**Hand-over: planetary exploration rover prototype**

I visited a university robotics laboratory that rehearses lunar and planetary missions on a sand proving ground. They need a wheeled exploration rover prototype with a camera mast and a digging arm, two a year.

We build it in our own instrument workshop: general machine tools, two technicians, no money for moulds or dies. Aim for EUR 30,000 of parts per rover, without cameras, computer and radio.

**Ground**
- Climb 15° of loose sand; at least 5 m a minute on the level.
- Keep every wheel down with any one 300 mm above the rest.
- Pass over 130 mm stones lying under the body.
- Turn on the spot and drive sideways.
- Any wheel may take 300 N upward, dropping off a stone, or 160 N pushing against one.

**Work**
- Carry 5 kg on top and a 0.5 kg sample in the arm.
- Dig 30 mm below the wheels with 20 N at the cutting edge. The arm must stand 30 N upward there.
- Main cameras at least 1 m above the sand, turning 150° each way and 50° down.

**Handling**
- Through a 900 mm door, wheels straight.
- Into a van with 1.0 m of free height; some dismantling is accepted.
- 45 kg at most, for two people to lift.
- Two hours at an average of 150 W, with the battery changed in the field.

**Surroundings and safety**
- Blown sand, a passing shower, full sun at 30 °C.
- A stop on the rover and one by radio must each cut all drives and leave the computer running.
- The network tether must let go below 100 N.

**Given interfaces**
- The main cameras have 1/4-20 UNC threads; the stereo pair also has a pin hole 14 mm from the screw.
- The tether is 6 mm thick, with an M12 X-coded plug.

The designer's answer:

## What sand and stones demand

At the limits the rover weighs 45 + 5 = 50 kg, or 123 N a wheel.

- Climbing: 50 × 9.81 × sin 15° = 127 N. Sand drag, taken as 0.2 of the weight, adds 95 N. Four 200 mm wheels share 222 N, so each needs 5.5 N m.
- Uneven ground: with a 680 mm wheelbase, a 300 mm rise turns one side asin(300/680) = 26° against the other.
- Turning a standing wheel: 0.7 × 123 N × 0.098 m / 4 = 2.1 N m.

## Choices that fix the layout

| Question | Taken | Rejected | Why |
|---|---|---|---|
| Wheels | four, on two rockers | six, on bogies | the rockers already give 26°; six steered wheels need twelve motors, not eight |
| Levelling the body | bar across the front | bevel gears on a cross-shaft | the shaft, 213 mm up, would run through the battery (188 to 250 mm) |
| Steering axis | through the wheel's middle | through the leg, 84 mm inboard | 160 N × 84 mm = 13.4 N m, above the 10 N m peak |
| Ground drives | brushed gearmotors | strain wave servos | eight more servos work against the cost aim |
| Body | bolted slotted profile, sheet panels | welded tub | a tub needs a welding fixture and machining afterwards, for two a year |
| Mast | parted at 765 mm | one tube to 1,118 mm | too tall for the van |

## Rockers, bar and links

Each rocker is a 50 × 25 × 2.5 mm box beam. Its underside is at 252 mm, so steered wheels swing beneath it. With 300 N on a rear wheel, the section through the 18 mm cable hole, 75 mm from the pivot, sees 300 × 265 / 2,790 = 28.5 MPa, against a yield of about 170 MPa.

The pivot is a 20 mm shaft in two 6004 bearings 50 mm apart. Steel stop pins with urethane jackets limit the rocker's front end to 21° up and 15.4° down.

The links are short. Just before the upper stop a link leans 26° and its lever about the pivot falls from about 261 to 99 mm. A front wheel's 300 N then becomes 300 × 358 / 99 = 1,085 N in the link.

- Bar, solid, 12 × 50 mm: about 180 MPa through its screw holes, without counting the pin's collar; yield is 240 MPa.
- Ball stud, 7 mm neck: 1,085 × 9 / 33.7 = 290 MPa; root of its M8 thread, without counting the hexagon's seat: 1,085 × 13 / 26.5 = 530 MPa; yield is 900 MPa.

The links also twist the bar, so its pin runs in two bushes in a 48 mm long block.

## A motor inside each axle

The 162 mm wheel gearmotor lies in a fixed tubular axle, with its tail in the leg block. The hub turns round the axle on two 6810 bearings. A square steel driver floats in the hub cap with 0.2 mm of play, so the gearhead carries torque and no wheel load.

With only gearing and shorted windings a stopped rover could creep down a slope: on 15° the 127 N ask 3.2 N m of each wheel. So each motor ends in a power-off brake of 0.05 N m, which makes 24 N m at the wheel through 480:1 and stays under the gearhead's peak of 29. It lies in a housing 24 mm long on the leg block's inboard face. The brakes are fed from the drives' rail, so either stop closes them.

Steering motors stand above the wheels. Each spindle runs in two 6805 bearings 23 mm apart. A 160 N push at ground level loads the lower one with 160 × 250.5 / 23 = 1.7 kN, against a static rating of about 2.6 kN.

## Torque, axis by axis

| Axis | Needed, N m | Rated / peak, N m |
|---|---|---|
| Wheel | 5.5 | 8 / 16 |
| Steering | 2.1; 7.8 with 160 N at the tread's edge | 5 / 10 |
| Pan, on a 15° slope | 0.2 | 2 / 4 |
| Tilt, 0.9 kg at 80 mm | 0.7 | 2 / 4 |
| Arm yaw, on a 15° slope | 2.0 | 5 / 10 |
| Shoulder: sample at 510 mm, 1.5 kg arm at 300 mm | 6.9 | 10 / 20 |
| Elbow: sample at 360 mm, 0.5 kg forearm at 200 mm | 2.7 | 5 / 10 |

The arm and head masses are estimates. Mast and arm use bought hollow-shaft servos with their own output bearings; the arm's have holding brakes. One arm servo type serves three joints, limited to half torque at yaw and elbow.

## Pieces for two rovers a year

| Family | Material | Process and what it asks |
|---|---|---|
| Rails, posts, beams, mast tubes | 6063-T6 | sawn stock, drilled in jigs; straight lengths |
| Panels, deck, tray, folded brackets | 5052-H32 | laser and brake; inside radius at least the sheet's thickness |
| Hubs, axles, columns, arm links | 6061-T6 | turned or milled; bearing seats kept to one chucking where possible |
| Spindles, pivot shafts, bar pin, rims | 7075-T6 | turned |
| Spiders | 7075-T6 | laser |
| Wheel drivers | stainless 303 | milled and broached |
| Scoop, sleeve collar, battery runners | PA12 | nylon powder printing; no mould |
| Treads and liners | CR rubber | cut strip, wound and glued |
| Arm sleeves | fabric | gores sewn round a zip |

Bought: motors, servos, bearings, seals, ball joints, battery, computer, fan, filters, connectors and screws.

## Power, stops and cables

The 25.2 V, 12 Ah battery feeds the drives through two contactors in series. The deck button and the radio stop both lie in the coils' return, so either one drops the contactors. The computer has its own fused branch.

Each corner has two 5 mm cables. The wheel's lead rises through the leg's 12 mm bore, which passes its 10 mm plug. Both run inside the beam and end in sealed sockets on the side panel. With the brake's two wires the wheel's lead has eight, so its socket has eight poles, like the steering's; it has pins and the other sleeves, so they cannot be swapped. Servo leads pass through the hollow shafts; camera leads hang in loops that pay out as the head pans.

Filtered air enters through the floor, blows on the computer's heat sink and leaves by the hatch.

## Building and servicing it

Slot nuts go into the rails first, then the frame, end panels, side panels and pivots, and the floor with battery and tray from below. Corners are built complete and bolted to the beams. Bar, deck, mast and arm follow. The sleeves zip round the finished arm, and the hatch closes the body.

To change the battery, switch off, remove the hatch, unplug the battery, slacken the straps from below and pull the loop. For the van, unplug and draw out the leads of the head and the mast camera, undo brace and splice, then lift off the upper mast.

## Check against the brief

| Target | Verdict |
|---|---|
| 15° sand | torque met, 5.5 of 8 N m; grip to be tested |
| 5 m/min | met up to 20% wheel slip, 6.3 (60°/s on a 100 mm radius) |
| One wheel 300 mm up | met, 26° of 36.4° |
| 130 mm stones | missed along the outer 25 mm of each side, where the brake housings pass; met in the 390 mm between them, 154 mm under the filter's screws |
| Spot turn, sideways | met, steering 90° each way |
| 300 N and 160 N at a wheel | beam, bar, ball studs and steering bearings met by the workings above; the rest to be tested |
| 5 kg on top | met; under 40 MPa in a 100 mm strip of deck, which yields at about 160 |
| 0.5 kg sample | met: 6.9 of 10 N m at the shoulder, 2.7 of 5 at the elbow; the scoop's 0.39 litre holds about 0.6 kg of dry sand |
| Dig 30 mm, 20 N | met: 38 mm; 10 N m at peak / 0.36 m = 28 N |
| 30 N upward on the arm | to be tested: 10.8 N m at the elbow, less about 1.0 for the forearm's weight, leaves 9.8 of 10 at peak; the elbow's torque limit must be raised first, as the same servo gives 20 at the shoulder |
| Cameras above 1 m | met, 1.1 m even at full down tilt |
| 150° pan, 50° down | met, 170° and 60° |
| 900 mm door | met, 783 mm over the hub screws |
| 1.0 m van | met, 868 mm |
| 45 kg | budget 33.3 kg; to be weighed |
| 2 h at 150 W | to be tested: 302 Wh / 150 W = 2.0 h leaves no reserve, so a larger battery must be chosen |
| Sand, rain, sun | to be tested; estimate 40 °C round the battery |
| Both stops | provided; to be tested on a stand |
| Tether below 100 N | met, parts at 80 N |
| Camera and tether interfaces | cameras met: 1/4-20 screws, pins 14 mm from the stereo pair's; tether open: the break-away coupling's outer end still needs an M12 X-coded socket |
| EUR 30,000 | not costed; gearmotors, stock profile and mould-free parts serve it, but a priced parts list must show it before release |

Points that stay open:
- The leg blocks hang 71 mm above the ground. Their brake housings, 82 mm up, reach 25 mm inside the line of each side of the body, before and behind it, and strike a 130 mm stone that lies there. Each wheel must move 25 mm outward, making 833 mm at the door, unless the buyer agrees to the 390 mm.
- Only 6 mm separates tread and steering arm, so a pebble can jam there. A scraper must be added, or the gap widened.
- The wheel brakes draw 8 W while the rover drives, which the two-hour test must include. Before release they must have held the loaded rover on 15°.
- Beyond 70° inboard the arm meets the body, and only the controller prevents it. The yaw joint needs a fixed stop there.
- The lowered scoop passes 6 mm beside the left rear brake housing. Turned about 4° outboard it can strike there, and only the controller can prevent it. Whether both survive a touch at the yaw's 10 N m peak must be worked out.
- The fan stops with the main switch, so the switch stays on when charging in the sun. In case that is forgotten, the battery is bought with a protection board that stops the charge when its thermistor reads 45 °C, the cells' limit for charging; this must be proved before release.

design.py (build123d, millimetres) builds the pieces and their assembly, and ends with product, the parts list, where each made piece names the folder of its shop programs. Its other words: bodies: what moves as one, the first standing still; joins: how the copies of a body hold; joints: a tree, each at 0 in the pose drawn; stops: copies that meet at the end of a range; loops: pins that close a linkage; rolls: how it runs on the floor; cables: drawn only; order: each copy with the way it comes from, and how far; show: about six seconds of the product at work; along: threaded on before the wire is fixed; slings: cloth or cord fast to two bodies; bends: pressed aside as the other moves; digs: goes into the ground; carries: the load of its use; yearly: how many are made in a year; spec: the ratings, loads, sizes and flows of such a product; drives: what moves each axis; tools: tool points with their payload. Part 1 of 5:

FILE: design.py
"""Four-wheel steered rocker rover with sensor mast and digging arm. The front is -x, the left side -y."""

import functools
import math
from collections import defaultdict

from build123d import *


# ---- Shop standards
PITCH = {3: 0.5, 4: 0.7, 5: 0.8, 6: 1, 8: 1.25, 10: 1.5, 12: 1.5}  # ISO coarse threads, but M12 is fine
CORE = {3: 2.5, 4: 3.3, 5: 4.2, 6: 5, 8: 6.8, 10: 8.5, 12: 10.5}  # tap drills
CLEAR = {3: 3.4, 4: 4.5, 5: 5.5, 6: 6.6, 8: 9, 10: 11}  # ISO 273 clearance holes
CAP_HEAD = {3: (5.5, 3, 2.5), 4: (7, 4, 3), 5: (8.5, 5, 4), 6: (10, 6, 5)}  # ISO 4762: across, high, key
BUTTON_HEAD = {3: (5.7, 1.65, 2), 4: (7.6, 2.2, 2.5), 5: (9.5, 2.75, 3), 6: (10.5, 3.3, 4)}  # ISO 7380
SUNK_HEAD = {3: (6.72, 1.86, 2), 4: (8.96, 2.48, 2.5), 5: (11.2, 3.1, 3)}  # ISO 10642
EDGE = 0.4  # lead-in chamfer of bores, spigots and shaft ends
PILOT_PLAY = 0.06  # comes off every spigot
SEAT_PRESS = 0.02  # N7 seats of rings that turn, and of dowels
DOWEL, PIN_PLAY = (3, 10), 0.02  # ISO 2338; it is pressed into one piece and slides into the other
RIVET_NUT = {4: (6, 9, 0.8, 8), 5: (7, 10, 1, 9)}  # body, flange, its height, length as set
RIVET_HOLE = {d: size[0] + 0.1 for d, size in RIVET_NUT.items()}
TRIPOD_D, TRIPOD_PITCH, TRIPOD_DEPTH, TRIPOD_PIN = 6.35, 1.27, 8, 14  # camera thread 1/4-20 UNC, and the pin beside it (ISO 1222)

# ---- Chassis layout
WHEEL_D, WHEEL_W = 200, 100
WHEELBASE, TRACK = 680, 650
BODY_L, BODY_W = 450, 440
BODY_Z0, BODY_Z1 = 166, 460  # underside of the floor, underside of the deck
PIVOT_Z = 213
STEER_POSE = {"front left": 0, "front right": 0, "rear left": 17, "rear right": 12}
WHEEL_POSE = {"front left": 50, "front right": -45, "rear left": -90, "rear right": 90}
STEER_RANGE, STEER_STOP = 90, 95
ROCK_UP, ROCK_DOWN = 21, 15.4  # front end of a rocker; the links bring one to its lower stop as the other comes to its upper one

# ---- Frame: 20 series profile with a slot of 6
PROFILE, SLOT, SLOT_LIP, SLOT_WIDE, SLOT_FLOOR, PROFILE_BORE = 20, 6, 2, 12, 4, CORE[5]
RAIL_CBORE, RAIL_SEAT, END_THREAD = 9, 3.7, 14  # joint screws sit on the core, so far from its middle
PANEL_T, FLOOR_T, DECK_T = 1, 1.5, 2.5
FRAME_L, FRAME_W = BODY_L - 2 * PANEL_T, BODY_W - 2 * PANEL_T
RAIL_X, RAIL_Y = (FRAME_L - PROFILE) / 2, (FRAME_W - PROFILE) / 2
RAIL_Z0, RAIL_Z1 = BODY_Z0 + FLOOR_T + PROFILE / 2, BODY_Z1 - PROFILE / 2
CROSS_L, POST_L = FRAME_W - 2 * PROFILE, RAIL_Z1 - RAIL_Z0 - PROFILE
PIVOT_POST_X, BAR_POST_Y, CORNER_STRIP, STRIP_SCREW_X, WASHER_T = 45, 40, (15, 1), 215, 1
WINDOW_Y, WINDOW_Z, HATCH_LAP, GASKET_T = (-90, 100), (189, 415), 19, 1.5  # the foam is squeezed to the height of the rivet nuts' flanges
SIDE_SCREW_X, END_SCREW_Y, DECK_SCREW_Y = (-203, -75, 75, 203), (-185, -60, 60, 185), (-190, -60, 60, 190)

# ---- Cable ways: each passes its lead with the plug on, and its split seal goes in afterwards
M8_PLUG, SIDE_SOCKET_X, SIDE_SOCKET_Z = (10, 32), {"Wheel": 9, "Steering": 26}, 335  # the corners' plugs (IEC 61076-2-104), and their sockets in the side panels
GROMMET_HOLE, GROMMET_BORE, PLUG_HOLE, PLUG_BORE, BUSH_PRESS, PLUG_PRESS = 18, 11, 11, 5, 0.4, 1.2  # a cable seal is drawn as its cable stretches it
ENTRY_HOLE, ENTRY_PRESS, ENTRY_PITCH, LOOM_D, LOOM_X, HEAD_LEAD_X = 22, 1.6, 6, 7, 3, -7
DECK_LEAD, ARM_LEAD, SERVO_LEAD, CAMERA_LEAD = 4, 4, 3, 2.8

# ---- Gearmotors, with keys to DIN 6885. case: each diameter, and how far it reaches behind the face
STEER_MOTOR = dict(d=36, case=[(36, 122)], pilot=16, pcd=26, shaft=10, collar=0, reach=25, key=(3, 16), keyway=6.4)
WHEEL_MOTOR = dict(d=38, case=[(38, 80), (26, 122), (22, 162)], pilot=22, pcd=30, shaft=12, collar=6.5, reach=24.7, key=(4, 18), keyway=7.8)  # four-stage gearhead, motor, encoder with the brake behind it
STEER_ROOM, WHEEL_ROOM = STEER_MOTOR["d"] + 1, WHEEL_MOTOR["d"] + 0.6

# ---- Steering column, heights above the ground
STEER_ARM_Z, STEER_ARM_T, STEER_ARM_D, STEER_ARM_END_D, STEER_ARM_RELIEF = 216, 10, 88, 38, 3.5
LEG_Y, LEG_D, LEG_BORE, LEG_PCD, LEG_SEAT = 84, 28, 12, 20, 2
SPINDLE_Z, SPINDLE_TOP, SPINDLE_FLANGE_D, SPINDLE_FLANGE_T, SPINDLE_PCD, SPINDLE_KEYED = 212, 263, 44, 5.5, 34, 18
STEER_BEARING, STEER_SEAL = (25, 37, 7), (28, 35, 4)  # 6805, seal G 28 x 35 x 4
STEER_BEARING_Z, STEER_SPACER_L, SHIM_T = 224, 16, 2
STEER_CLAMP_Z = STEER_BEARING_Z + 2 * STEER_BEARING[2] + STEER_SPACER_L
LOCK_NUT = (20, 32, 6)  # KM4, M20 x 1
BASE_Z, BASE_D, BASE_BODY_D, BASE_PCD = 218, 64, 45, 54
STOP_R, STOP_PIN, STOP_SLOT_W = 27.5, (4, 16), 6
STOP_SLOT_HALF = STEER_STOP - round(math.degrees((STOP_SLOT_W - STOP_PIN[0]) / 2 / STOP_R))
SHELF_Z, SHELF_T, FLARE_D, FLARE_TOP_D, FLARE_Z = 228, 12, 66, 56, (252, 258)
COLUMN_D, COLLAR_L, STEER_MOTOR_Z, MOTOR_WALL = 42, 10, 271, 4
COLUMN_CAP_D, COLUMN_CAP_Z, COLUMN_TOP, COLUMN_CAP_WALL, COLUMN_CAP_BEVEL = 60, 352, 408, 2, 8
COLUMN_CABLE_Z = 376
BRACKET_WALL, GUSSET_T, GUSSET_TOE, BRACKET_CORNER, LEDGE_T = 8, 4, 21, 8.5, 6

# ---- Wheel, measured outward from its middle plane
BLOCK_W, BLOCK_H, BLOCK_T, BLOCK_CORNER, BLOCK_SPIGOT = 60, 56, 44, 6, 2.5
BLOCK_FACE = BLOCK_T / 2 - LEG_Y
BLOCK_ROOM_D, BLOCK_BACK, BLOCK_ROOF, BLOCK_ACCESS_D = 32, 2.5, 10, 28  # the motor's tail lies in the block
BRAKE_HOUSING, BRAKE_ROOM_D = (36, 24), 25  # on the block's inboard face, between the heads of the axle's screws
AXLE_D, AXLE_WAIST_D, AXLE_PCD, AXLE_END_PCD = 55, 44, 46, 44.4
AXLE_RELIEF_W = (2, 26)  # between the bearings' seats
WHEEL_BEARING, WHEEL_SEAL, WHEEL_BEARING_W = (50, 65, 7), (55, 63, 5), (-8, 31)  # 6810, seal G 55 x 63 x 5
AXLE_END, MOTOR_PLATE_T, MOTOR_PLATE_SPIGOT = WHEEL_BEARING_W[1] + WHEEL_BEARING[2], 4, 2
WHEEL_MOTOR_W = AXLE_END - MOTOR_PLATE_SPIGOT
HUB_D, HUB_W0, HUB_W1, HUB_BORE, HUB_WALL, HUB_CAP_W, HUB_CAP_PCD = 90, -16, 60, 78, 2, 65, 84
HUB_FLANGE_D, HUB_FLANGE_T, HUB_PCD, SPIDER_W, SPIDER_T = 108, 6, 100, -3, 3
CAP_BOSS_D, CAP_BOSS_W, CAP_POCKET_D, CAP_RECESS_D = 36, 49, 61, 17
DOG, DOG_CORNER, DOG_PLAY, DOG_RING, DOG_RING_GAP = 22, 5, 0.2, (17, 2), 1.6  # the square steel driver on the motor's shaft, and its O-ring
DOG_W0, DOG_W1 = WHEEL_MOTOR_W + WHEEL_MOTOR["collar"], WHEEL_MOTOR_W + WHEEL_MOTOR["reach"] + 0.3
SPOKES, SPOKE_W, RIM_PCD = 6, 12, 178
TREAD_T, LINER_T, RIM_WALL, RIB_BORE, RIB_T = 3, 1, 1.5, 168, 6
LINER_D = WHEEL_D - 2 * TREAD_T
RIM_D = LINER_D - 2 * LINER_T
TREAD_W, GROUSERS, NOTCH_L, NOTCH_W = WHEEL_W - 2, 20, 32, 14
CLIP, CLIP_PLAY, CLIP_SQUEEZE, CLIP_W = (32, 10, 0.8), 0.6, 0.2, SPIDER_W - RIB_T / 2

# ---- Rockers and differential
BEAM_L, BEAM_H, BEAM_W, BEAM_WALL, BEAM_Z, BEAM_Y = WHEELBASE + FLARE_D, 50, 25, 2.5, 277, 257.5
BEAM_SCREW_Z, BRACKET_SCREW_X, HUB_SCREW_X, ACCESS_D, SLEEVE_D = 12, 18, 22, 10, 10
BEAM_CABLE_X, BEAM_SPARE_X = (75, 292), 42
PIVOT_PLATE_W, PIVOT_PLATE_Y, PIVOT_PLATE_T, PIVOT_SCREW_Y = 120, (-43, 47), 6, 15
PIVOT_BEARING, PIVOT_SPAN = (20, 42, 12), 50  # 6004-2RS
BARREL_D, BARREL_END_L, BARREL_END_BORE, BARREL_FLANGE_D, BARREL_FLANGE_T, BARREL_PCD = 48, 12, 36, 66, 3, 57
RETAINER_T, SENSOR_PCD, SENSOR_T, SENSOR_ROOM = 2, 42, 20, (34, 11)
PIVOT_SEAL, RETAINER_BOSS_D, RETAINER_LIP = (26, 34, 4), 42, (31, 1)  # seal G 26 x 34 x 4, and the shoulder that it stops on
PIVOT_OUT = BODY_W / 2 + PIVOT_PLATE_T + BARREL_FLANGE_T  # outer face of the outer bearing
PIVOT_IN = PIVOT_OUT - PIVOT_SPAN - PIVOT_BEARING[2]
PIVOT_HUB_W, PIVOT_HUB_T, BOSS_D, BOSS_L, BOSS_BORE, BOSS_PCD = 60, 10, 48, 13, 26, 35
PIVOT_HEAD_D, PIVOT_HEAD_T, PIVOT_SHAFT_BORE, PIVOT_THREAD_L = 46, 4, 14, 8
NUT_SEAT = PIVOT_IN - BARREL_END_L - 1  # a spacer brings the lock nut out of the barrel, where a hook spanner takes it
BEAM_IN = BEAM_Y - BEAM_W / 2
BUFFER_D, BUFFER_L, BUFFER_STUD, BUFFER_Y, BUFFER_EAR_D = 16, 18, 10, 62, 28
BUFFER_X = [((PIVOT_HUB_W + BUFFER_D) / 2 + BUFFER_Y * math.sin(math.radians(a))) / math.cos(math.radians(a)) for a in (ROCK_DOWN, ROCK_UP)]
BAR_L, BAR_H, BAR_END_H, BAR_FLAT, BAR_T, BAR_Z, BAR_X = 496, 50, 22, 50, 12, 424, -246
BAR_HOLE_D, BAR_HOLE_Y = 4.5, (200, 214)
BAR_BLOCK_T, BAR_BLOCK_L, BAR_BLOCK_DROP, BAR_BOSS_D = 8, 48, 19, 31
BUSH, BUSH_FLANGE, BAR_FLOAT = (20, 23, 11.5), (30, 1.5), 0.2
BAR_PIN_D, BAR_PIN_PROUD, BAR_COLLAR_D, BAR_COLLAR_T, BAR_PIN_PCD = 16, 7, 49, 5, 36
BAR_GAP = -BAR_X - BAR_T / 2 - BODY_L / 2  # between the bar and the front panel
STUD_REACH, ROD_END_L, LINK_ROD_L = 13, 30, 70
LINK_THREAD, JAM_NUT, BALL_R, STUD_NECK, STUD_FLATS, STUD_L, ROD_END_D, ROD_END_TAPPED = 8, (13, 4), 6.5, 7, 11, 12, 20, 16  # ball joint M8, ball 13 (DIN 71802)
LINK_INSET = 8  # a link's foot stands inboard of its head, so that the upper ball joint keeps within its swing when the rocker drops
BAR_BALL_Y = BAR_L / 2 + STUD_REACH
LINK_X, LINK_Y, LINK_Z = -254.5, BAR_BALL_Y - LINK_INSET, 318
LUG_L, LUG_T, LUG_BASE_T, LUG_W, LUG_CROWN, LUG_SCREW_X = 48, 12, 5, 20, 9, 16

# ---- Mast and head
MAST_X, MAST_W, MAST_WALL, MAST_TOP = -95, 50, 2, 1118
DECK_Z = BODY_Z1 + DECK_T
FOOT_W, FOOT_T, FOOT_SQUARE, FOOT_SPIGOT, FOOT_BORE, FOOT_SCREW_Z = 100, 6, 80, 28, 36, 16
SPLICE_Z, CHEEK_D, CHEEK_Z, CHEEK_T, SPLICE_BOLT_Z = 765, 134, (618, 868), 3, (640, 715, 800, 845)
SPLICE_SLEEVE_D, SPLICE_SLEEVE_WALL = 10, 1.5  # stock tube
MAST_ROW_Z, MAST_CABLE_Z = (985, 1025, 1065, 1105), 975
STEM_W, STEM_T, STEM_L, STEM_SCREW_X, PAN_PLATE_T = 30, 8, 146, 9, 5
SMALL_SERVO = dict(d=40, length=42, pcd=32, flange=24, stand=4, flange_pcd=16, flange_screw=3, pin=(2, 2.5), bore=7, plug=(6.4, 10, 7.5))
PAN_POSE, PAN_RANGE, TILT_RANGE = 60, 170, (-60, 30)
BRACKET_T, YOKE_REACH, TILT_Z = 3, 26, 1202
PAN_FLANGE_Z = MAST_TOP + PAN_PLATE_T + SMALL_SERVO["length"] + SMALL_SERVO["stand"]
CAMERA_BAR_L, CAMERA_BAR_H, CAMERA_BAR_T, CAMERA_BAR_Z, CAMERA_BAR_X = 200, 42, 4, 1215, 58
CAMERA_BAR_SCREW_Y, STEREO_Y, HEAD_TAB_D = (-4, 12), 83, 20
HEAD_MOUNTS = {"antenna": (76, 35), "box": (-63, 40), "bullet": (-90, -46)}  # across and up from the bar's middle
STALK_L, STALK_W, STALK_T = 96, 16, 3
TRIPOD_HOLE = 6.6
MAST_CAMERA_Z, MAST_CAMERA_SIDE, MAST_CAMERA_DIP = 1072, 12, 80
YOKE_CAMERA_Z, YOKE_CAMERA_DIP, YOKE_TAIL_X, YOKE_TAIL_Y, SERVO_WAY = 1133, 32, 9, 30, 24  # this camera turns with the head, and so stays out of its way
UPRIGHT_X, UPRIGHT_TOP, BOOM_Z, BOOM_L, TIE_Z, TIE_D = -155, 796, 746, 145, 782, 12
RADIO_EAR_X, RADIO_SIZE = 42, (60, 150, 30)

# ---- Deck
SWITCH_BOX, RECEIVER_BOX = (36, 125, 44), (36, 125, 37)
FRONT_BOX_X, FRONT_BOX_Y, FRONT_BOX_SCREW = -188, (-103, 45), 45
CABLE_POST, CABLE_POST_L = (-196, -29), 42
CORNER_CAMERA, TETHER_AT, STOP_AT = (-180, 192), (-158, 70), (-5, 0)
GLAND_WASHER, GLAND_SQUEEZE, M12_PLUG = (12, 15, 1.2), 0.2, (15, 48)  # the tether's plug (IEC 61076-2-109)
TETHER_D, TETHER_Z, TETHER_CLAMP, TETHER_SQUEEZE, TETHER_SCREW, TETHER_TAIL, BREAKAWAY = 6, 552, (16, 32, 5), 0.5, 10, 50, (10, 40)
HOOD_X, HOOD_Y, HOOD_R, HOOD_W, HOOD_T, HOOD_FOOT = -104, -183, 47, 68, 1, 18
DECK_HOLES = {"hood": (-100, -160), "mast": (-95, 65), "pedestal": (112, 60)}
LAPTOP_X, LAPTOP, LID_ANGLE = (-38, 202), (185, 44, 8), 13  # width, base, lid
TAPE_X, TAPE_W, TAPE_T, TAPE_DROP = (74, 182), 32, 0.4, 52
REAR_POST_Y, REAR_POST_L, POST_FOOT_T = -206, 192, 8
PEDESTAL, PEDESTAL_LEG_Y, PEDESTAL_LEG_L, PEDESTAL_W, PEDESTAL_T, GIMBAL_SQUARE = (162, 60), 35, 136, 106, 4, 76
GIMBAL_BASE, BALL_D, BALL_AT, STICK_AT, SIDE_CAMERA_AT = (92, 58), 80, (24, 28, 104), (0, -33), (34, -34)

# ---- Arm
ARM_AT, ARM_SHELF_Z, ARM_BRACKET_W, ARM_PLATE_T, ARM_BRACKET_Z = (283, -156), 405, 62, 5, 338
ARM_POST_PITCH = 48  # two posts take the yaw torque as a couple, and leave 28 between them for the cable entry
ARM_POST_Y = [ARM_AT[1] + a * ARM_POST_PITCH / 2 for a in (-1, 1)]
ARM_SCREW_Z, ARM_CABLE_Z = (350, 380), 322
LARGE_SERVO = dict(d=52, length=46, pcd=45, flange=34, stand=7, flange_pcd=24, flange_screw=4, pin=(3, 4.5), bore=13, plug=(9, 6, 20))
TURRET_Z = ARM_SHELF_Z - ARM_PLATE_T + LARGE_SERVO["stand"]
SHOULDER_X, SHOULDER_Z = 35, 452
TURRET_REACH, TURRET_W, TURRET_TOE, TURRET_FOOT_T, TURRET_WALL, TURRET_RIM = 30, 38, 18, 10, 12, 3
UPPER_ARM_L, FOREARM_L, FOREARM_DIP = 150, 200, 34
UPPER_ARM_ENDS, FOREARM_ENDS, UPPER_ARM_H, FOREARM_H, LINK_RIM, RIM_START = (52, 62), (54, 40), 20, 16, 2.5, -8  # the links are milled channels
ARM_GUSSET, ARM_GUSSET_T, GUSSET_CLIP = (72, 62), 3, 7
YAW_RANGE, SHOULDER_RANGE, ELBOW_RANGE = 90, 60, 120
CLOTH_T, HEM, TAPPING_BOSS, TAPPING_PILOT = 0.8, (-0.2, 0.6), 7, 2.3  # a hem's outside and inside, from the sleeve's skin
ZIP_W, ZIP_T, ZIP_GAP = 5, 1.5, 0.2  # the chain of a coil zip, and the gap between the cloth's edges under it
COLLAR_X, COLLAR_W, COLLAR_WALL, COLLAR_SECTION = 78, 16, 2, (35, 23, 81, 3.5)  # half its height, from and to in y, fullness
COLLAR_SCREWS = [(COLLAR_X, a * 17) for a in (-1, 1)]
ARM_CAMERA_D, ARM_CAMERA_L, ARM_CAMERA_AT, ARM_CAMERA_SCREW = 38, 170, (80, -48, 31), (-3, 13)
LENS_L, C_MOUNT = 34, (25.4, 0.794, 4)  # C-mount 1-32 UN: across, pitch, long
CUFF_START, CUFF_END = 6, ARM_CAMERA_L - LENS_L - 12
SCOOP_W, SCOOP_WALL, SCOOP_PAD, SCOOP_BEVEL, TOOTH = 62, 2.5, 8, 8, (10, 9)
SCOOP_OUTLINE = [(197, -74), (300, -92), (311, -104), (318, -168), (292, -178), (256, -176)]  # from the elbow, back and up
SCOOP_BROW, SCOOP_LIP, SCOOP_BELLY = SCOOP_OUTLINE[2:5]  # the lip is farthest from the elbow, and the floor behind it stands 41 clear of its path
SCOOP_SCREWS, TANG_ENDS = [(232, -104), (262, -110)], (28, 20)

# ---- Electrics inside the body
BATTERY, BATTERY_X, STRAP_SCREWS = (200, 140, 62), 60, (120, 168)
RUNNER_H, RUNNER_W, RUNNER_WALL, RUNNER_Y, RUNNER_STOP, RUNNER_LIP, RUNNER_SCREW_X = PROFILE + 0.5, 14, 2, 50, (8, 12), (12, 2), (-85, 120)
STRAP_W, STRAP_T, STRAP_FOOT, STRAP_PAD, STRAP_SQUEEZE = 24, 1.5, 22, (20, 130, 4), 1.2
TRAY, TRAY_T, TRAY_LIP, PILLAR_L, PILLARS = (360, 262), 1.5, 14, 100, (335, 230)
TRAY_Z = BODY_Z0 + FLOOR_T + PILLAR_L + TRAY_T
BOARD_T, STANDOFF_L, STANDOFF_D, BOARD_INSET, BOARD_HOLE = 1.6, 8, 4.2, 4.5, 3.2
BOARD_Z = TRAY_Z - TRAY_T + STANDOFF_L
DRIVER_BOARD, DRIVER_Y, POWER_BOARD, POWER_X = (130, 80), 80, (100, 170), 124
PLUGS = {"Motor plug": (19, 9, 18), "Bus plug": (10, 9, 18), "Power plug": (11, 6, 18), "Battery plug": (16, 8.5, 24), "Switch plug": (16, 8.5, 24),  # no lead fits a socket
         "Arm plug": (10, 10, 23), "Charge plug": (6, 10, 23), "Computer plug": (16, 9, 18), "Stop plug": (7, 9, 18), "Remote plug": (15, 6, 10),  # that would harm it
         "12 V plug": (9, 7, 18), "5 V plug": (8, 8, 16), "Sensor plug": (8, 4.5, 8), "Steering plug": (22, 5, 18)}
PLUG_PINS = {"Power plug": (1.8, 5), "Battery plug": (4.5, 7.2), "Switch plug": (4.5, 7.2), "5 V plug": (1.7, 3.96)}  # hole and pitch of XT30, XT60 and VH
DRIVER_PLUGS = {"J1": ("Motor plug", -42, -31), "J2": ("Steering plug", -14, -31), "J3": ("Steering plug", 14, -31), "J4": ("Motor plug", 42, -31),
                "J5": ("Power plug", 56, 0), "J6": ("Bus plug", 20, 31), "J7": ("Sensor plug", -46, 31)}
POWER_PLUGS = {"J1": ("Battery plug", 30, 76), "J2": ("Switch plug", 30, 46), "J3": ("Power plug", -14, -76), "J4": ("Power plug", -14, -61),
               "J5": ("Arm plug", 42, -62), "J6": ("Bus plug", 42, -45), "J7": ("Computer plug", -38, 22), "J8": ("Stop plug", -42, -46), "J9": ("Remote plug", -38, -30),
               "J10": ("Charge plug", -8, 75), "J11": ("12 V plug", -42, 68), "J12": ("12 V plug", -42, 54), "J13": ("5 V plug", -42, 39), "J14": ("12 V plug", -28, 71)}
COMPUTER, COMPUTER_X, IMU = (90, 120, 40), -120, (36, 36, 16)
MAIN_SWITCH_AT, MAIN_SWITCH_SCREW = (160, 380), 22
CHARGE_AT, JACK = (160, 330), (8, 13)  # thread and length of the 5.5 x 2.1 socket
REMOTE_AT, REMOTE_BOX, REMOTE_SCREW = (165, 250), (60, 100, 30), 40
START_AT, START_BUTTON = (186, 330), (12, 18)  # thread and length

# ---- Cooling: filtered air comes in through the floor, blows on the computer's heat sink, passes boards and battery, and leaves through the hatch
FAN, FAN_HOLE, FAN_SQUARE, FAN_FLANGE = (80, 80, 25), 76, 71.5, 4  # an 80 mm frame
FILTER, FILTER_MAT, LOUVRE_PITCH = (84, 84, 8), 3, 9
HEAT_SINK, SINK_BASE, SINK_FIN, SINK_FINS, SINK_SCREW = (60, 60, 25), 3, 1, 15, 22
OUTLET_AT = (5, 350)

UP, DOWN = (0, 0, 1), (0, 0, -1)
ON = (Align.CENTER, Align.CENTER, Align.MIN)
UNDER = (Align.CENTER, Align.CENTER, Align.MAX)


# ======================================================================== Features that many pieces share
def circle(d, count=4, start=45):
    """Points on a bolt circle."""
    return [(d / 2 * math.cos(a := math.radians(start + 360 * k / count)), d / 2 * math.sin(a)) for k in range(count)]


def grid(length, width, at=(0, 0)):
    return [(at[0] + a * length / 2, at[1] + b * width / 2) for a in (-1, 1) for b in (-1, 1)]


def spot(point, way):
    """A place on a face; its z points out of the face."""
    return Location(Plane(origin=point, z_dir=way))


def spots(points, z, way=UP):
    return [spot((x, y, z), way) for x, y in points]


def drill(d, depth, cbore=None, sink=None, point=False):
    """A hole at each current place, with a counterbore (across, deep), a countersink for that screw, or the drill's point."""
    Cylinder(d / 2, depth, align=UNDER, mode=Mode.SUBTRACT)
    if cbore:
        Cylinder(cbore[0] / 2, cbore[1], align=UNDER, mode=Mode.SUBTRACT)
    if sink:
        Cone(0.5, SUNK_HEAD[sink][0] / 2, SUNK_HEAD[sink][0] / 2 - 0.5, align=UNDER, mode=Mode.SUBTRACT)
    if point:
        with Locations((0, 0, -depth)):
            Cone(0, d / 2, d / 2 / math.tan(math.radians(59)), align=UNDER, mode=Mode.SUBTRACT)


def lead_in(d):
    """The chamfer at the mouth of a bore."""
    Cone(d / 2, d / 2 + EDGE, EDGE, align=UNDER, mode=Mode.SUBTRACT)


def blind_tap(size, depth):
    """A blind thread, drilled three pitches deeper."""
    drill(size, depth)
    drill(CORE[size], depth + 3 * PITCH[size], point=True)


def broken(section):
    """A turned section (diameter, z) as (radius, z), with its outer corners chamfered."""
    points = [Vector(d / 2, z) for d, z in section]
    turn = math.copysign(1, sum(a.cross(b).Z for a, b in zip(points, points[1:] + points[:1])))
    out = []
    for before, p, after in zip(points[-1:] + points, points, points[1:] + points[:1]):
        a, b = p - before, after - p
        square = a.normalized().cross(b.normalized()).Z * turn > 0.99
        out += [p - a.normalized() * EDGE, p + b.normalized() * EDGE] if square and p.X > 0 and min(a.length, b.length) > 3.5 * EDGE else [p]
    return [(p.X, p.Y) for p in out]


def half_section(points):
    """The sketch that a round piece is revolved from; points are (radius, z)."""
    with BuildSketch(Plane.XZ) as sketch:
        Polygon(*points, align=None)
    return sketch.sketch


def ring(bore, outside, length):
    return [(bore, 0), (outside, 0), (outside, length), (bore, length)]


def belt(*wheels):
    """The outline round two circles (x, y, diameter)."""
    (xa, ya, da), (xb, yb, db) = wheels
    heading, spread = math.atan2(yb - ya, xb - xa), math.acos((da - db) / 2 / math.hypot(xb - xa, yb - ya))
    rim = lambda x, y, d, a: (x + d / 2 * math.cos(heading + a), y + d / 2 * math.sin(heading + a))
    with BuildSketch() as sketch:
        with BuildLine():
            ThreePointArc(rim(xa, ya, da, spread), rim(xa, ya, da, math.pi), rim(xa, ya, da, -spread))
            Line(rim(xa, ya, da, -spread), rim(xb, yb, db, -spread))
            ThreePointArc(rim(xb, yb, db, -spread), rim(xb, yb, db, 0), rim(xb, yb, db, spread))
            Line(rim(xb, yb, db, spread), rim(xa, ya, da, spread))
        make_face()
    return sketch.sketch


def bend_section(leg_a, leg_b, thickness, plane):
    """An angle of sheet, bent to a radius that suits its thickness; the outer corner is the origin, the legs run along +x and +y."""
    with BuildSketch(plane) as sketch:
        Polygon((0, 0), (leg_a, 0), (leg_a, thickness), (thickness, thickness), (thickness, leg_b), (0, leg_b), align=None)
        fillet(sketch.vertices().sort_by_distance((thickness, thickness))[0], bend_radius(thickness))
        fillet(sketch.vertices().sort_by_distance((0, 0))[0], bend_radius(thickness) + thickness)
    return sketch.sketch


def bend_radius(thickness):
    return thickness if thickness < 3 else math.ceil(1.25 * thickness)


def profile_outline(cells=1):
    """Slotted profile, 20 wide and 20 x cells long: its outline and its bores."""
    half, neck = PROFILE / 2, SLOT / 2
    slot = [(-neck, half), (-neck, half - SLOT_LIP), (-SLOT_WIDE / 2, half - SLOT_LIP), (-SLOT_WIDE / 2, SLOT_FLOOR + neck), (-neck, SLOT_FLOOR)]
    slot += [(-u, v) for u, v in slot[::-1]]
    cores = [PROFILE * (k - (cells - 1) / 2) for k in range(cells)]
    end = cells * half
    side = [(-end, half)] + [(c + u, v) for c in cores for u, v in slot] + [(end, half)] + [(cores[-1] + v, -u) for u, v in slot]
    holes = [[(c + x, y) for x, y in circle(PROFILE_BORE, 24, 0)] for c in cores]
    if cells > 1:
        void = [(-6, 2.5), (-2.5, 6), (-2.5, 8), (2.5, 8), (2.5, 6), (6, 2.5)]
        holes.append(void + [(-x, -y) for x, y in void])
    return side + [(-x, -y) for x, y in side], holes, cores


def profile_section(cells=1):
    outline, holes, cores = profile_outline(cells)
    with BuildSketch() as sketch:
        Polygon(*outline, align=None)
        with Locations(*[(c, 0) for c in cores]):
            Circle(PROFILE_BORE / 2, mode=Mode.SUBTRACT)
        for void in holes[cells:]:
            Polygon(*void, align=None, mode=Mode.SUBTRACT)
    return sketch.sketch


# ======================================================================== Lofted sleeves
def section(ax, az, bx, bz, y0, y1, n, inset=0.0):
    """An outline that spans from (ax, az) to (bx, bz), and from y0 to y1. n: 2 an ellipse, 3 full, 6 nearly square."""
    a, b = Vector(ax, (y0 + y1) / 2, az), Vector(bx, (y0 + y1) / 2, bz)
    along, across = (a - b).normalized() * ((a - b).length / 2 - inset), Vector(0, (y1 - y0) / 2 - inset, 0)
    reach = lambda t: (abs(math.cos(t)) ** n + abs(math.sin(t)) ** n) ** (-1 / n)
    step, ways = math.pi / 12, (along, across, -along, -across, along)
    quarter = lambda u, v: [(a + b) / 2 + (u * math.cos(k * step) + v * math.sin(k * step)) * reach(k * step) for k in range(7)]
    return Wire([Edge.make_spline(quarter(u, v), [v * step, -u * step], parameters=list(range(7)), scale=False) for u, v in zip(ways, ways[1:])])


def even(rows, count=26):
    """Rows at even steps, on curves that pass through the given ones and never overshoot them."""
    steps = [math.dist(a[:6], b[:6]) for a, b in zip(rows, rows[1:])]
    rates = [[(v - u) / h for u, v in zip(a, b)] for a, b, h in zip(rows, rows[1:], steps)]
    slopes = [rates[0], *([2 * p * q / (p + q) if p * q > 0 else 0 for p, q in zip(a, b)] for a, b in zip(rates, rates[1:])), rates[-1]]
    out = []
    for i in range(count):
        s, k = i * sum(steps) / (count - 1), 0
        while k < len(steps) - 1 and s > steps[k]:
            s, k = s - steps[k], k + 1
        t, h = s / steps[k], steps[k]
        out.append([(1 + 2 * t) * (1 - t) ** 2 * a + t * (1 - t) ** 2 * h * p + t * t * (3 - 2 * t) * b + t * t * (t - 1) * h * q
                    for a, b, p, q in zip(rows[k], rows[k + 1], slopes[k], slopes[k + 1])])
    return out


def drawn_in(row, before, after, wall):
    """The row of the room inside a wall; a side that flares is drawn in further."""
    a, b = Vector(*row[:2]), Vector(*row[2:4])
    across = (a - b).normalized()
    steps = [Vector(*after[k:k + 2]) - Vector(*before[k:k + 2]) for k in (0, 2)]
    runs = [step.cross(across).length for step in steps]
    a, b = (p + across * (way * wall * step.length / run) for p, way, step, run in zip((a, b), (-1, 1), steps, runs))
    y0, y1 = (row[k] + way * wall * math.hypot(1, 2 * (after[k] - before[k]) / sum(runs)) for k, way in ((4, 1), (5, -1)))
    return a.X, a.Y, b.X, b.Y, y0, y1, row[6]


def lofted(rows, wall=0.0, closed=False):
    """A smooth body through rows of sections. With wall: the room inside, which runs out of its last end, and out of its first unless that is closed."""
    rows = even(rows)
    wires = [section(*rows[0], wall), *[section(*drawn_in(*near, wall)) for near in zip(rows[1:], rows, rows[2:])], section(*rows[-1], wall)]
    if wall:
        for end, shift in ((0, wall if closed else -0.3), (-1, 0.3)):
            ax, az, bx, bz = rows[end][:4]
            wires[end] = Pos(Vector(az - bz, 0, bx - ax).normalized() * shift) * wires[end]
    return Solid.make_loft(wires)


def lower_seam(ax, az, bx, bz, y0, y1, n):
    """Where a section crosses the seam under a sleeve, with the ways out of the cloth and across the seam."""
    return Vector(bx, (y0 + y1) / 2, bz), Vector(bx - ax, 0, bz - az).normalized(), Vector(0, 1, 0)


def inboard_seam(ax, az, bx, bz, y0, y1, n):
    """The same for the seam on its +y side."""
    return Vector((ax + bx) / 2, y1, (az + bz) / 2), Vector(0, 1, 0), Vector(ax - bx, 0, az - bz).normalized()


def along_seam(rows, seam, width, inner, outer):
    """A strip on a seam of a lofted body, from inner to outer off its skin."""
    wires = []
    for row in even(rows):
        at, out, across = seam(*row)
        wires.append(Wire.make_polygon([at + out * off + across * (side * width / 2) for side, off in ((-1, inner), (1, inner), (1, outer), (-1, outer))]))
    return Solid.make_loft(wires)


# ======================================================================== Frame and skin
MAST_RAIL_X = (MAST_X - FOOT_SQUARE / 2, MAST_X + FOOT_SQUARE / 2)
SIDE_RAIL_CROSS = (-RAIL_X, *MAST_RAIL_X, *(-x for x in MAST_RAIL_X[::-1]), RAIL_X)
JOINT_CBORE = (RAIL_CBORE, PROFILE / 2 - RAIL_SEAT)


def slotted_bar(length, cells=1, tapped=(), across_x=(), across_y=(), across_back=()):
    """A length of slotted profile about its middle; tapped ends (-1, 1), and counterbored cross holes at these z."""
    cores = profile_outline(cells)[2]
    with BuildPart() as part:
        extrude(profile_section(cells), length / 2, both=True, dir=UP)
        for end in tapped:
            with Locations(*spots([(c, 0) for c in cores], end * length / 2, (0, 0, end))):
                drill(5, END_THREAD)
        cross = [spot((PROFILE / 2, 0, z), (1, 0, 0)) for z in across_x] + [spot((0, PROFILE / 2, z), (0, 1, 0)) for z in across_y]
        cross += [spot((-PROFILE / 2, 0, z), (-1, 0, 0)) for z in across_back]
        if cross:
            with Locations(*cross):
                drill(CLEAR[5], PROFILE, cbore=JOINT_CBORE)
    return part.part


def make_side_rail():
    return slotted_bar(FRAME_L, across_x=SIDE_RAIL_CROSS, across_y=(-PIVOT_POST_X, PIVOT_POST_X))


def make_cross_rail():
    return slotted_bar(CROSS_L, tapped=(-1, 1), across_y=[a * y for a in (-1, 1) for y in (*ARM_POST_Y, BAR_POST_Y)])


def make_frame_post():
    return slotted_bar(POST_L, tapped=(-1, 1))


STRIP_L = POST_L - 1
STRIP_OUTLINE = [(0, 0), (CORNER_STRIP[0], 0), CORNER_STRIP, (CORNER_STRIP[1], CORNER_STRIP[1]), CORNER_STRIP[::-1], (0, CORNER_STRIP[0])]


def make_corner_strip():
    """A stock angle that closes the seam where two panels meet."""
    with BuildPart() as part:
        with BuildSketch():
            Polygon(*STRIP_OUTLINE, align=None)
        extrude(amount=STRIP_L / 2, both=True)
        with Locations(spot((0, FRAME_L / 2 - STRIP_SCREW_X, 0), (-1, 0, 0))):
            drill(CLEAR[4], CORNER_STRIP[1])
    return part.part


def flat_sheet(length, width, thickness, holes, at=(0, 0), corner=2, windows=()):
    """A flat panel on z = 0; holes: (diameter, points); windows: (length, width, middle)."""
    with BuildPart() as part:
        with BuildSketch():
            with Locations(at):
                RectangleRounded(length, width, corner)
            for d, points in holes:
                with Locations(*points):
                    Circle(d / 2, mode=Mode.SUBTRACT)
            for *size, middle in windows:
                with Locations(middle):
                    RectangleRounded(*size, 6, mode=Mode.SUBTRACT)
        extrude(amount=thickness)
    return part.part


# Upright panels are drawn as seen from outside, with y the height above the ground.
PANEL_H, PANEL_AT = BODY_Z1 - BODY_Z0, (0, (BODY_Z0 + BODY_Z1) / 2)
SIDE_SCREWS = [(x, RAIL_Z1) for x in SIDE_SCREW_X] + [(x, RAIL_Z0) for x in (SIDE_SCREW_X[0], SIDE_SCREW_X[-1])]
STRIP_SCREWS = [(a * STRIP_SCREW_X, (RAIL_Z0 + RAIL_Z1) / 2) for a in (-1, 1)]
END_SCREWS = [(y, RAIL_Z1) for y in END_SCREW_Y] + [(y, RAIL_Z0) for y in (END_SCREW_Y[0], END_SCREW_Y[-1])]
FRONT_SCREWS = END_SCREWS + [(y, RAIL_Z0) for y in END_SCREW_Y[1:3]]
PIVOT_SCREWS = [(a * PIVOT_POST_X, y) for a in (-1, 1) for y in (RAIL_Z0 - PIVOT_Z, PIVOT_SCREW_Y, BUFFER_Y - BUFFER_D)]
BUFFERS = [(a * x, BUFFER_Y) for a, x in zip((-1, 1), BUFFER_X)]  # of the left side: front, rear
BAR_BLOCK_SCREWS = [(a * BAR_POST_Y, z) for a in (-1, 1) for z in (RAIL_Z1 - BAR_Z, -BAR_BLOCK_DROP)]
SIDE_SOCKETS = {use: [(a * x, SIDE_SOCKET_Z) for a in (-1, 1)] for use, x in SIDE_SOCKET_X.items()}
ARM_SCREWS = [(y, z) for y in ARM_POST_Y for z in ARM_SCREW_Z]
ARM_HOLE = (ARM_AT[1], ARM_CABLE_Z)
WINDOW = (WINDOW_Y[1] - WINDOW_Y[0], WINDOW_Z[1] - WINDOW_Z[0], (sum(WINDOW_Y) / 2, sum(WINDOW_Z) / 2))
HATCH_INSET = WINDOW_Z[0] - RAIL_Z0  # from the window's edge to the screws
HATCH_NUTS = [(y + a * HATCH_INSET, z) for a, y in zip((-1, 1), WINDOW_Y) for z in (WINDOW_Z[0] + 10, WINDOW[2][1], WINDOW_Z[1] - 10)] + [(WINDOW[2][0], WINDOW_Z[1] + HATCH_INSET)]
HATCH_SILL = (WINDOW[2][0], RAIL_Z0)  # this screw goes into the rail
REMOTE_SCREWS = [(REMOTE_AT[0], REMOTE_AT[1] + a * REMOTE_SCREW) for a in (-1, 1)]
MAIN_SWITCH_SCREWS = [(MAIN_SWITCH_AT[0] + a * MAIN_SWITCH_SCREW, MAIN_SWITCH_AT[1]) for a in (-1, 1)]


def make_side_panel():
    return flat_sheet(BODY_L, PANEL_H, PANEL_T, [(CLEAR[4], SIDE_SCREWS + STRIP_SCREWS), (CLEAR[5], [(x, PIVOT_Z + y) for x, y in PIVOT_SCREWS]), (BARREL_D + 0.4, [(0, PIVOT_Z)]),
                                                 *[(JACK[0] + 0.2, points) for points in SIDE_SOCKETS.values()]], PANEL_AT)


def make_front_panel():
    return flat_sheet(FRAME_W, PANEL_H, PANEL_T, [(CLEAR[4], FRONT_SCREWS), (CLEAR[5], [(y, BAR_Z + z) for y, z in BAR_BLOCK_SCREWS]), (BAR_BOSS_D + 1, [(0, BAR_Z)])], PANEL_AT)


def make_rear_panel():
    """It stays on the frame, with the main switch, start button, remote receiver and charge socket. Fuses and plugs are reached through its window, and the battery slides out there."""
    return flat_sheet(FRAME_W, PANEL_H, PANEL_T, [
        (CLEAR[4], END_SCREWS + MAIN_SWITCH_SCREWS + REMOTE_SCREWS), (CLEAR[5], ARM_SCREWS + [HATCH_SILL]), (ENTRY_HOLE, [ARM_HOLE]),
        (RIVET_HOLE[5], HATCH_NUTS), (26, [MAIN_SWITCH_AT]), (JACK[0] + 0.2, [CHARGE_AT]), (START_BUTTON[0] + 0.2, [START_AT])], PANEL_AT, windows=[WINDOW])


def make_hatch():
    return flat_sheet(WINDOW[0] + 2 * HATCH_LAP, WINDOW[1] + 2 * HATCH_LAP, PANEL_T, [
        (CLEAR[5], HATCH_NUTS + [HATCH_SILL]), (FAN_HOLE, [OUTLET_AT]), (CLEAR[4], grid(FAN_SQUARE, FAN_SQUARE, OUTLET_AT))], WINDOW[2], 6)


def make_hatch_gasket():
    return flat_sheet(WINDOW[0] + 2 * HATCH_LAP, WINDOW[1] + 2 * HATCH_LAP, GASKET_T, [(RIVET_NUT[5][1] + 0.2, HATCH_NUTS + [HATCH_SILL])], WINDOW[2], 6, [WINDOW])


FLOOR_SCREWS = [(a * RAIL_X, y) for a in (-1, 1) for y in END_SCREW_Y[1:3]] + [(x, b * RAIL_Y) for x in SIDE_SCREW_X for b in (-1, 1)]
RUNNER_SCREWS = [(BATTERY_X + x, b * RUNNER_Y) for x in RUNNER_SCREW_X for b in (-1, 1)]


def make_floor():
    return flat_sheet(FRAME_L, FRAME_W, FLOOR_T, [(CLEAR[4], FLOOR_SCREWS + grid(*PILLARS) + grid(*STRAP_SCREWS, (BATTERY_X, 0))), (CLEAR[3], RUNNER_SCREWS),
                                                  (FAN_HOLE, [(COMPUTER_X, 0)]), (CLEAR[4], grid(FAN_SQUARE, FAN_SQUARE, (COMPUTER_X, 0)))])


def make_battery_runner():
    """It carries the battery at the height of the rear rail, between a stop and a low ramp. The origin is under the battery's middle."""
    front, rear, end = -BATTERY[0] / 2 - 0.3, BATTERY[0] / 2 + 0.3, RAIL_X - PROFILE / 2 - 1 - BATTERY_X
    (stop_l, stop_h), (lip_l, lip_h) = RUNNER_STOP, RUNNER_LIP
    with BuildPart() as part:
        with BuildSketch(Plane.XZ):
            Polygon((front - stop_l, 0), (end, 0), (end, RUNNER_H), (rear + lip_l, RUNNER_H), (rear + 2 * lip_h, RUNNER_H + lip_h), (rear, RUNNER_H),
                    (front, RUNNER_H), (front, RUNNER_H + stop_h), (front - stop_l, RUNNER_H + stop_h), align=None)
        extrude(amount=RUNNER_W / 2, both=True)
        with BuildSketch():
            with Locations((front, 0)):
                Rectangle(end - front - RUNNER_WALL, RUNNER_W - 2 * RUNNER_WALL, align=(Align.MIN, Align.CENTER))
            with Locations(*[(x, 0) for x in RUNNER_SCREW_X]):
                Rectangle(TAPPING_BOSS, RUNNER_W, mode=Mode.SUBTRACT)
        extrude(amount=RUNNER_H - RUNNER_WALL, mode=Mode.SUBTRACT)
        with Locations(*spots([(x, 0) for x in RUNNER_SCREW_X], 0, DOWN)):
            drill(TAPPING_PILOT, 13)
    return part.part


DECK_SCREWS = [(a * RAIL_X, y) for a in (-1, 1) for y in DECK_SCREW_Y]
FOOT_SCREWS = grid(FOOT_SQUARE, FOOT_SQUARE)
FRONT_BOX_SCREWS = [(FRONT_BOX_X, y + a * FRONT_BOX_SCREW) for y in FRONT_BOX_Y for a in (-1, 1)]
STOP_SCREWS = [(STOP_AT[0], STOP_AT[1] + a * 17) for a in (-1, 1)]
HOOD_FEET = [(a * (HOOD_R + HOOD_FOOT - 3.5), 0) for a in (-1, 1)]
PEDESTAL_SCREWS = grid(PROFILE, 2 * PEDESTAL_LEG_Y)


def make_deck():
    with BuildPart() as part:
        add(flat_sheet(BODY_L, BODY_W, DECK_T, [
            (CLEAR[5], DECK_SCREWS + grid(FOOT_SQUARE, FOOT_SQUARE, (MAST_X, 0)) + grid(PROFILE, 2 * PEDESTAL_LEG_Y, PEDESTAL) + [CABLE_POST]),
            (CLEAR[4], FRONT_BOX_SCREWS + STOP_SCREWS), (TRIPOD_HOLE, [CORNER_CAMERA]), (ENTRY_HOLE, [*DECK_HOLES.values(), (MAST_X, 0)]),
            (12.2, [TETHER_AT, STOP_AT])]))
        with Locations(*spots([(HOOD_X + x, HOOD_Y) for x, y in HOOD_FEET], DECK_T)):
            drill(3, DECK_T)
    return part.part


def board_holes(size):
    return grid(size[0] - 2 * BOARD_INSET, size[1] - 2 * BOARD_INSET)


BOARD_PLACES = [(DRIVER_BOARD, Rot(0, 0, turn) * Pos(0, -DRIVER_Y, 0)) for turn in (0, 180)] + [(POWER_BOARD, Pos(POWER_X, 0, 0))]
STANDOFFS = [tuple((place * Pos(x, y)).position)[:2] for size, place in BOARD_PLACES for x, y in board_holes(size)]
COMPUTER_SCREWS, IMU_SCREWS = [(COMPUTER_X, a * 45) for a in (-1, 1)], [(a * 12, 0) for a in (-1, 1)]
TRAY_WINDOWS = [(96, 56, (0, b * DRIVER_Y)) for b in (-1, 1)] + [(70, 136, (POWER_X, 0)), (64, 64, (COMPUTER_X, 0))]  # air under the boards and the computer
TRAY_WINDOWS += [(36, 56, (a * 45, 0)) for a in (-1, 1)] + [(70, 44, (COMPUTER_X, b * 94)) for b in (-1, 1)]


def make_tray():
    length, width = TRAY
    with BuildPart() as part:
        for side in (-1, 1):  # each half is an angle with its lip turned down
            plane = Plane(origin=(0, side * width / 2, 0), x_dir=(0, -side, 0), z_dir=(side, 0, 0))
            extrude(bend_section(width / 2, TRAY_LIP, TRAY_T, plane), length / 2, both=True)
        for d, points in ((CLEAR[4], grid(*PILLARS) + COMPUTER_SCREWS + IMU_SCREWS), (STANDOFF_D, STANDOFFS)):
            with Locations(*spots(points, 0)):
                drill(d, TRAY_T)
        with BuildSketch():
            for *size, middle in TRAY_WINDOWS:
                with Locations(middle):
                    RectangleRounded(*size, 6)
        extrude(amount=-TRAY_T, mode=Mode.SUBTRACT)
    return part.part


STRAP_HALF, STRAP_H = BATTERY[1] / 2 + 0.5, RUNNER_H + BATTERY[2] + STRAP_PAD[2] - STRAP_SQUEEZE + STRAP_T - RIVET_NUT[4][2]


def make_battery_strap():
    with BuildPart() as part:
        for side in (-1, 1):
            top = Plane(origin=(0, side * (STRAP_HALF + STRAP_T), STRAP_H), x_dir=(0, -side, 0), z_dir=(side, 0, 0))
            foot = Plane(origin=(0, side * STRAP_HALF, 0), x_dir=(0, side, 0), z_dir=(side, 0, 0))
            extrude(bend_section(STRAP_HALF + STRAP_T, STRAP_H / 2, STRAP_T, top), STRAP_W / 2, both=True)
            extrude(bend_section(STRAP_FOOT, STRAP_H / 2, STRAP_T, foot), STRAP_W / 2, both=True)
        with Locations(*spots([(0, side * STRAP_SCREWS[1] / 2) for side in (-1, 1)], STRAP_T)):
            drill(RIVET_HOLE[4], STRAP_T)
    return part.part


def bare_board(size, plugs):
    pins = [(d, [(x + a * pitch / 2, y) for plug, x, y in plugs.values() if plug == kind for a in (-1, 1)]) for kind, (d, pitch) in PLUG_PINS.items()]
    return flat_sheet(*size, BOARD_T, [(BOARD_HOLE, board_holes(size)), *[(d, points) for d, points in pins if points]])


def make_driver_board():
    return bare_board(DRIVER_BOARD, DRIVER_PLUGS)


def make_power_board():
    return bare_board(POWER_BOARD, POWER_PLUGS)


# ======================================================================== Steering column; +y points inboard
def from_base(points, z0):
    return [(d, z - z0) for d, z in points]


FLARE_Z0 = SHELF_Z + SHELF_T

COLLAR_D = COLUMN_CAP_D - 2 * COLUMN_CAP_WALL
NUT_ROOM_D, THREAD_RELIEF_D = 33.5, 18.4

SPINDLE_SECTION = from_base([
    (16, SPINDLE_Z), (SPINDLE_FLANGE_D - PILOT_PLAY, SPINDLE_Z), (SPINDLE_FLANGE_D - PILOT_PLAY, SPINDLE_Z + SPINDLE_FLANGE_T),
    (STEER_SEAL[0], SPINDLE_Z + SPINDLE_FLANGE_T), (STEER_SEAL[0], STEER_BEARING_Z), (STEER_BEARING[0], STEER_BEARING_Z),
    (STEER_BEARING[0], STEER_CLAMP_Z - 0.5), (THREAD_RELIEF_D, STEER_CLAMP_Z - 0.5), (THREAD_RELIEF_D, STEER_CLAMP_Z + 1.5),
    (LOCK_NUT[0], STEER_CLAMP_Z + 1.5), (LOCK_NUT[0], SPINDLE_TOP), (STEER_MOTOR["shaft"], SPINDLE_TOP), (STEER_MOTOR["shaft"], SPINDLE_TOP - SPINDLE_KEYED),
    (16, SPINDLE_TOP - SPINDLE_KEYED)], SPINDLE_Z)


def make_spindle():
    with BuildPart() as part:
        revolve(half_section(broken(SPINDLE_SECTION)), Axis.Z)
        with Locations((0, 0, 0)):
            Box(STEER_MOTOR["keyway"], STEER_MOTOR["key"][0], SPINDLE_TOP - SPINDLE_Z, align=(Align.MIN, Align.CENTER, Align.MIN), mode=Mode.SUBTRACT)
        with Locations(*spots(circle(SPINDLE_PCD), 0, DOWN)):
            drill(4, SPINDLE_FLANGE_T)
    return part.part


BASE_SECTION = from_base([
    (STEER_SEAL[0] + 2, BASE_Z), (BASE_D, BASE_Z), (BASE_D, SHELF_Z), (BASE_BODY_D - PILOT_PLAY, SHELF_Z), (BASE_BODY_D - PILOT_PLAY, STEER_CLAMP_Z - 0.3),
    (STEER_BEARING[1], STEER_CLAMP_Z - 0.3), (STEER_BEARING[1], STEER_BEARING_Z), (STEER_SEAL[1], STEER_BEARING_Z), (STEER_SEAL[1], BASE_Z + 1),
    (STEER_SEAL[0] + 2, BASE_Z + 1)], BASE_Z)
BASE_CBORE = (7.6, 4.5)


def make_column_base():
    with BuildPart() as part:
        revolve(half_section(broken(BASE_SECTION)), Axis.Z)
        with Locations(*spots(circle(BASE_PCD), 0, DOWN)):
            drill(CLEAR[4], SHELF_Z - BASE_Z, cbore=BASE_CBORE)
        with Locations(*spots([(0, -STOP_R)], 0, DOWN)):  # stop dowel
            drill(STOP_PIN[0] - SEAT_PRESS, SHELF_Z - BASE_Z)
    return part.part


def spacer(section):
    with BuildPart() as part:
        revolve(half_section(broken(section)), Axis.Z)
    return part.part


COLUMN_SPACER_SECTION = ring(STEER_BEARING[1] - 4, STEER_BEARING[1] - 0.1, STEER_SPACER_L)
SPINDLE_SPACER_SECTION = ring(STEER_BEARING[0] + 0.1, STEER_BEARING[0] + 3.5, STEER_SPACER_L)


def make_column_spacer():
    return spacer(COLUMN_SPACER_SECTION)


def make_spindle_spacer():
    return spacer(SPINDLE_SPACER_SECTION)


TUBE_SECTION = from_base([
    (BASE_BODY_D, FLARE_Z0), (FLARE_D, FLARE_Z0), (FLARE_D, FLARE_Z[0]), (FLARE_TOP_D, FLARE_Z[1]), (COLUMN_D, FLARE_Z[1]), (COLUMN_D, COLUMN_CAP_Z),
    (COLLAR_D - PILOT_PLAY, COLUMN_CAP_Z), (COLLAR_D - PILOT_PLAY, COLUMN_CAP_Z + COLLAR_L), (STEER_ROOM, COLUMN_CAP_Z + COLLAR_L), (STEER_ROOM, STEER_MOTOR_Z),
    (STEER_MOTOR["pilot"], STEER_MOTOR_Z), (STEER_MOTOR["pilot"], STEER_MOTOR_Z - MOTOR_WALL), (NUT_ROOM_D, STEER_MOTOR_Z - MOTOR_WALL), (NUT_ROOM_D, STEER_CLAMP_Z),
    (BASE_BODY_D, STEER_CLAMP_Z)], FLARE_Z0)
CAP_SCREW_WAYS = [(0.6, 0.8, 0), (-0.6, 0.8, 0)]


def radial(d, z, ways):
    return [spot((d / 2 * x, d / 2 * y, z), (x, y, 0)) for x, y, _ in ways]


def make_column_tube():
    with BuildPart() as part:
        revolve(half_section(broken(TUBE_SECTION)), Axis.Z)
        with Locations(*spots(circle(BASE_PCD), 0, DOWN)):
            blind_tap(4, 9)
        with Locations(*spots(circle(STEER_MOTOR["pcd"]), STEER_MOTOR_Z - MOTOR_WALL - FLARE_Z0, DOWN)):
            drill(CLEAR[3], MOTOR_WALL)
        with Locations(*radial(COLLAR_D, COLUMN_CAP_Z + COLLAR_L / 2 - FLARE_Z0, CAP_SCREW_WAYS)):
            drill(3, (COLLAR_D - STEER_ROOM) / 2 + 1)
    return part.part


COLUMN_CAP_SECTION = from_base([
    (COLLAR_D, COLUMN_CAP_Z), (COLUMN_CAP_D, COLUMN_CAP_Z), (COLUMN_CAP_D, COLUMN_TOP - COLUMN_CAP_BEVEL), (COLUMN_CAP_D - 2 * COLUMN_CAP_BEVEL, COLUMN_TOP), (0, COLUMN_TOP),
    (0, COLUMN_TOP - 3), (COLLAR_D - 12, COLUMN_TOP - 3), (COLLAR_D - 2, COLUMN_TOP - COLUMN_CAP_BEVEL), (COLLAR_D - 2, COLUMN_CAP_Z + COLLAR_L),
    (COLLAR_D, COLUMN_CAP_Z + COLLAR_L)], COLUMN_CAP_Z)


def make_column_cap():
    with BuildPart() as part:
        revolve(half_section(broken(COLUMN_CAP_SECTION)), Axis.Z)
        with Locations(*radial(COLUMN_CAP_D, COLLAR_L / 2, CAP_SCREW_WAYS)):
            drill(CLEAR[3], COLUMN_CAP_WALL + 1)
        with Locations(*radial(COLUMN_CAP_D, COLUMN_CABLE_Z - COLUMN_CAP_Z, [(0, 1, 0)])):
            drill(PLUG_HOLE, COLUMN_CAP_WALL + 3)
    return part.part


BRACKET_FACE = TRACK / 2 - BEAM_Y - BEAM_W / 2  # where the beam's outer face lies
BRACKET_H, LEDGE_Z = BEAM_Z + BEAM_H / 2 - SHELF_Z, BEAM_Z - BEAM_H / 2 - SHELF_Z
BRACKET_SCREWS = grid(2 * BRACKET_SCREW_X, 2 * BEAM_SCREW_Z)


def make_column_bracket():
    back = BRACKET_FACE - BRACKET_WALL
    with BuildPart() as part:
        with BuildSketch(Plane.YZ) as side:  # shelf, gussets, wall and the ledge under the beam
            Polygon((0, 0), (BRACKET_FACE, 0), (BRACKET_FACE, LEDGE_Z - LEDGE_T), (BRACKET_FACE + BEAM_W, LEDGE_Z - LEDGE_T), (BRACKET_FACE + BEAM_W, LEDGE_Z),
                    (BRACKET_FACE, LEDGE_Z), (BRACKET_FACE, BRACKET_H), (back, BRACKET_H), (GUSSET_TOE, SHELF_T), (0, SHELF_T), align=None)
            fillet(side.vertices().sort_by_distance((GUSSET_TOE, SHELF_T))[0], BRACKET_CORNER)
        extrude(amount=FLARE_D / 2, both=True)
        Cylinder(FLARE_D / 2, SHELF_T, align=ON)
        with BuildSketch(Plane.XY.offset(SHELF_T)):  # the room between the gussets
            with Locations((0, back)):
                RectangleRounded(FLARE_D - 2 * GUSSET_T, 2 * back, BRACKET_CORNER, align=(Align.CENTER, Align.MAX))
        extrude(amount=BRACKET_H, mode=Mode.SUBTRACT)
        with Locations(spot((0, 0, 0), DOWN)):
            drill(BASE_BODY_D, SHELF_T)
            lead_in(BASE_BODY_D)
        with Locations(*spots(circle(BASE_PCD), 0, DOWN)):
            drill(CLEAR[4], SHELF_T)
        with Locations(*[spot((x, BRACKET_FACE, BEAM_Z - SHELF_Z + z), (0, 1, 0)) for x, z in BRACKET_SCREWS]):
            drill(5, BRACKET_WALL)
    return part.part


SPINDLE_RECESS = STEER_ARM_Z - SPINDLE_Z
LEG_SCREWS = [(x, LEG_Y + y) for x, y in circle(LEG_PCD)]
LEG_DOWEL = (LEG_PCD / 2, 0)  # one in each end; they set the wheel's toe, and carry the leg's torque
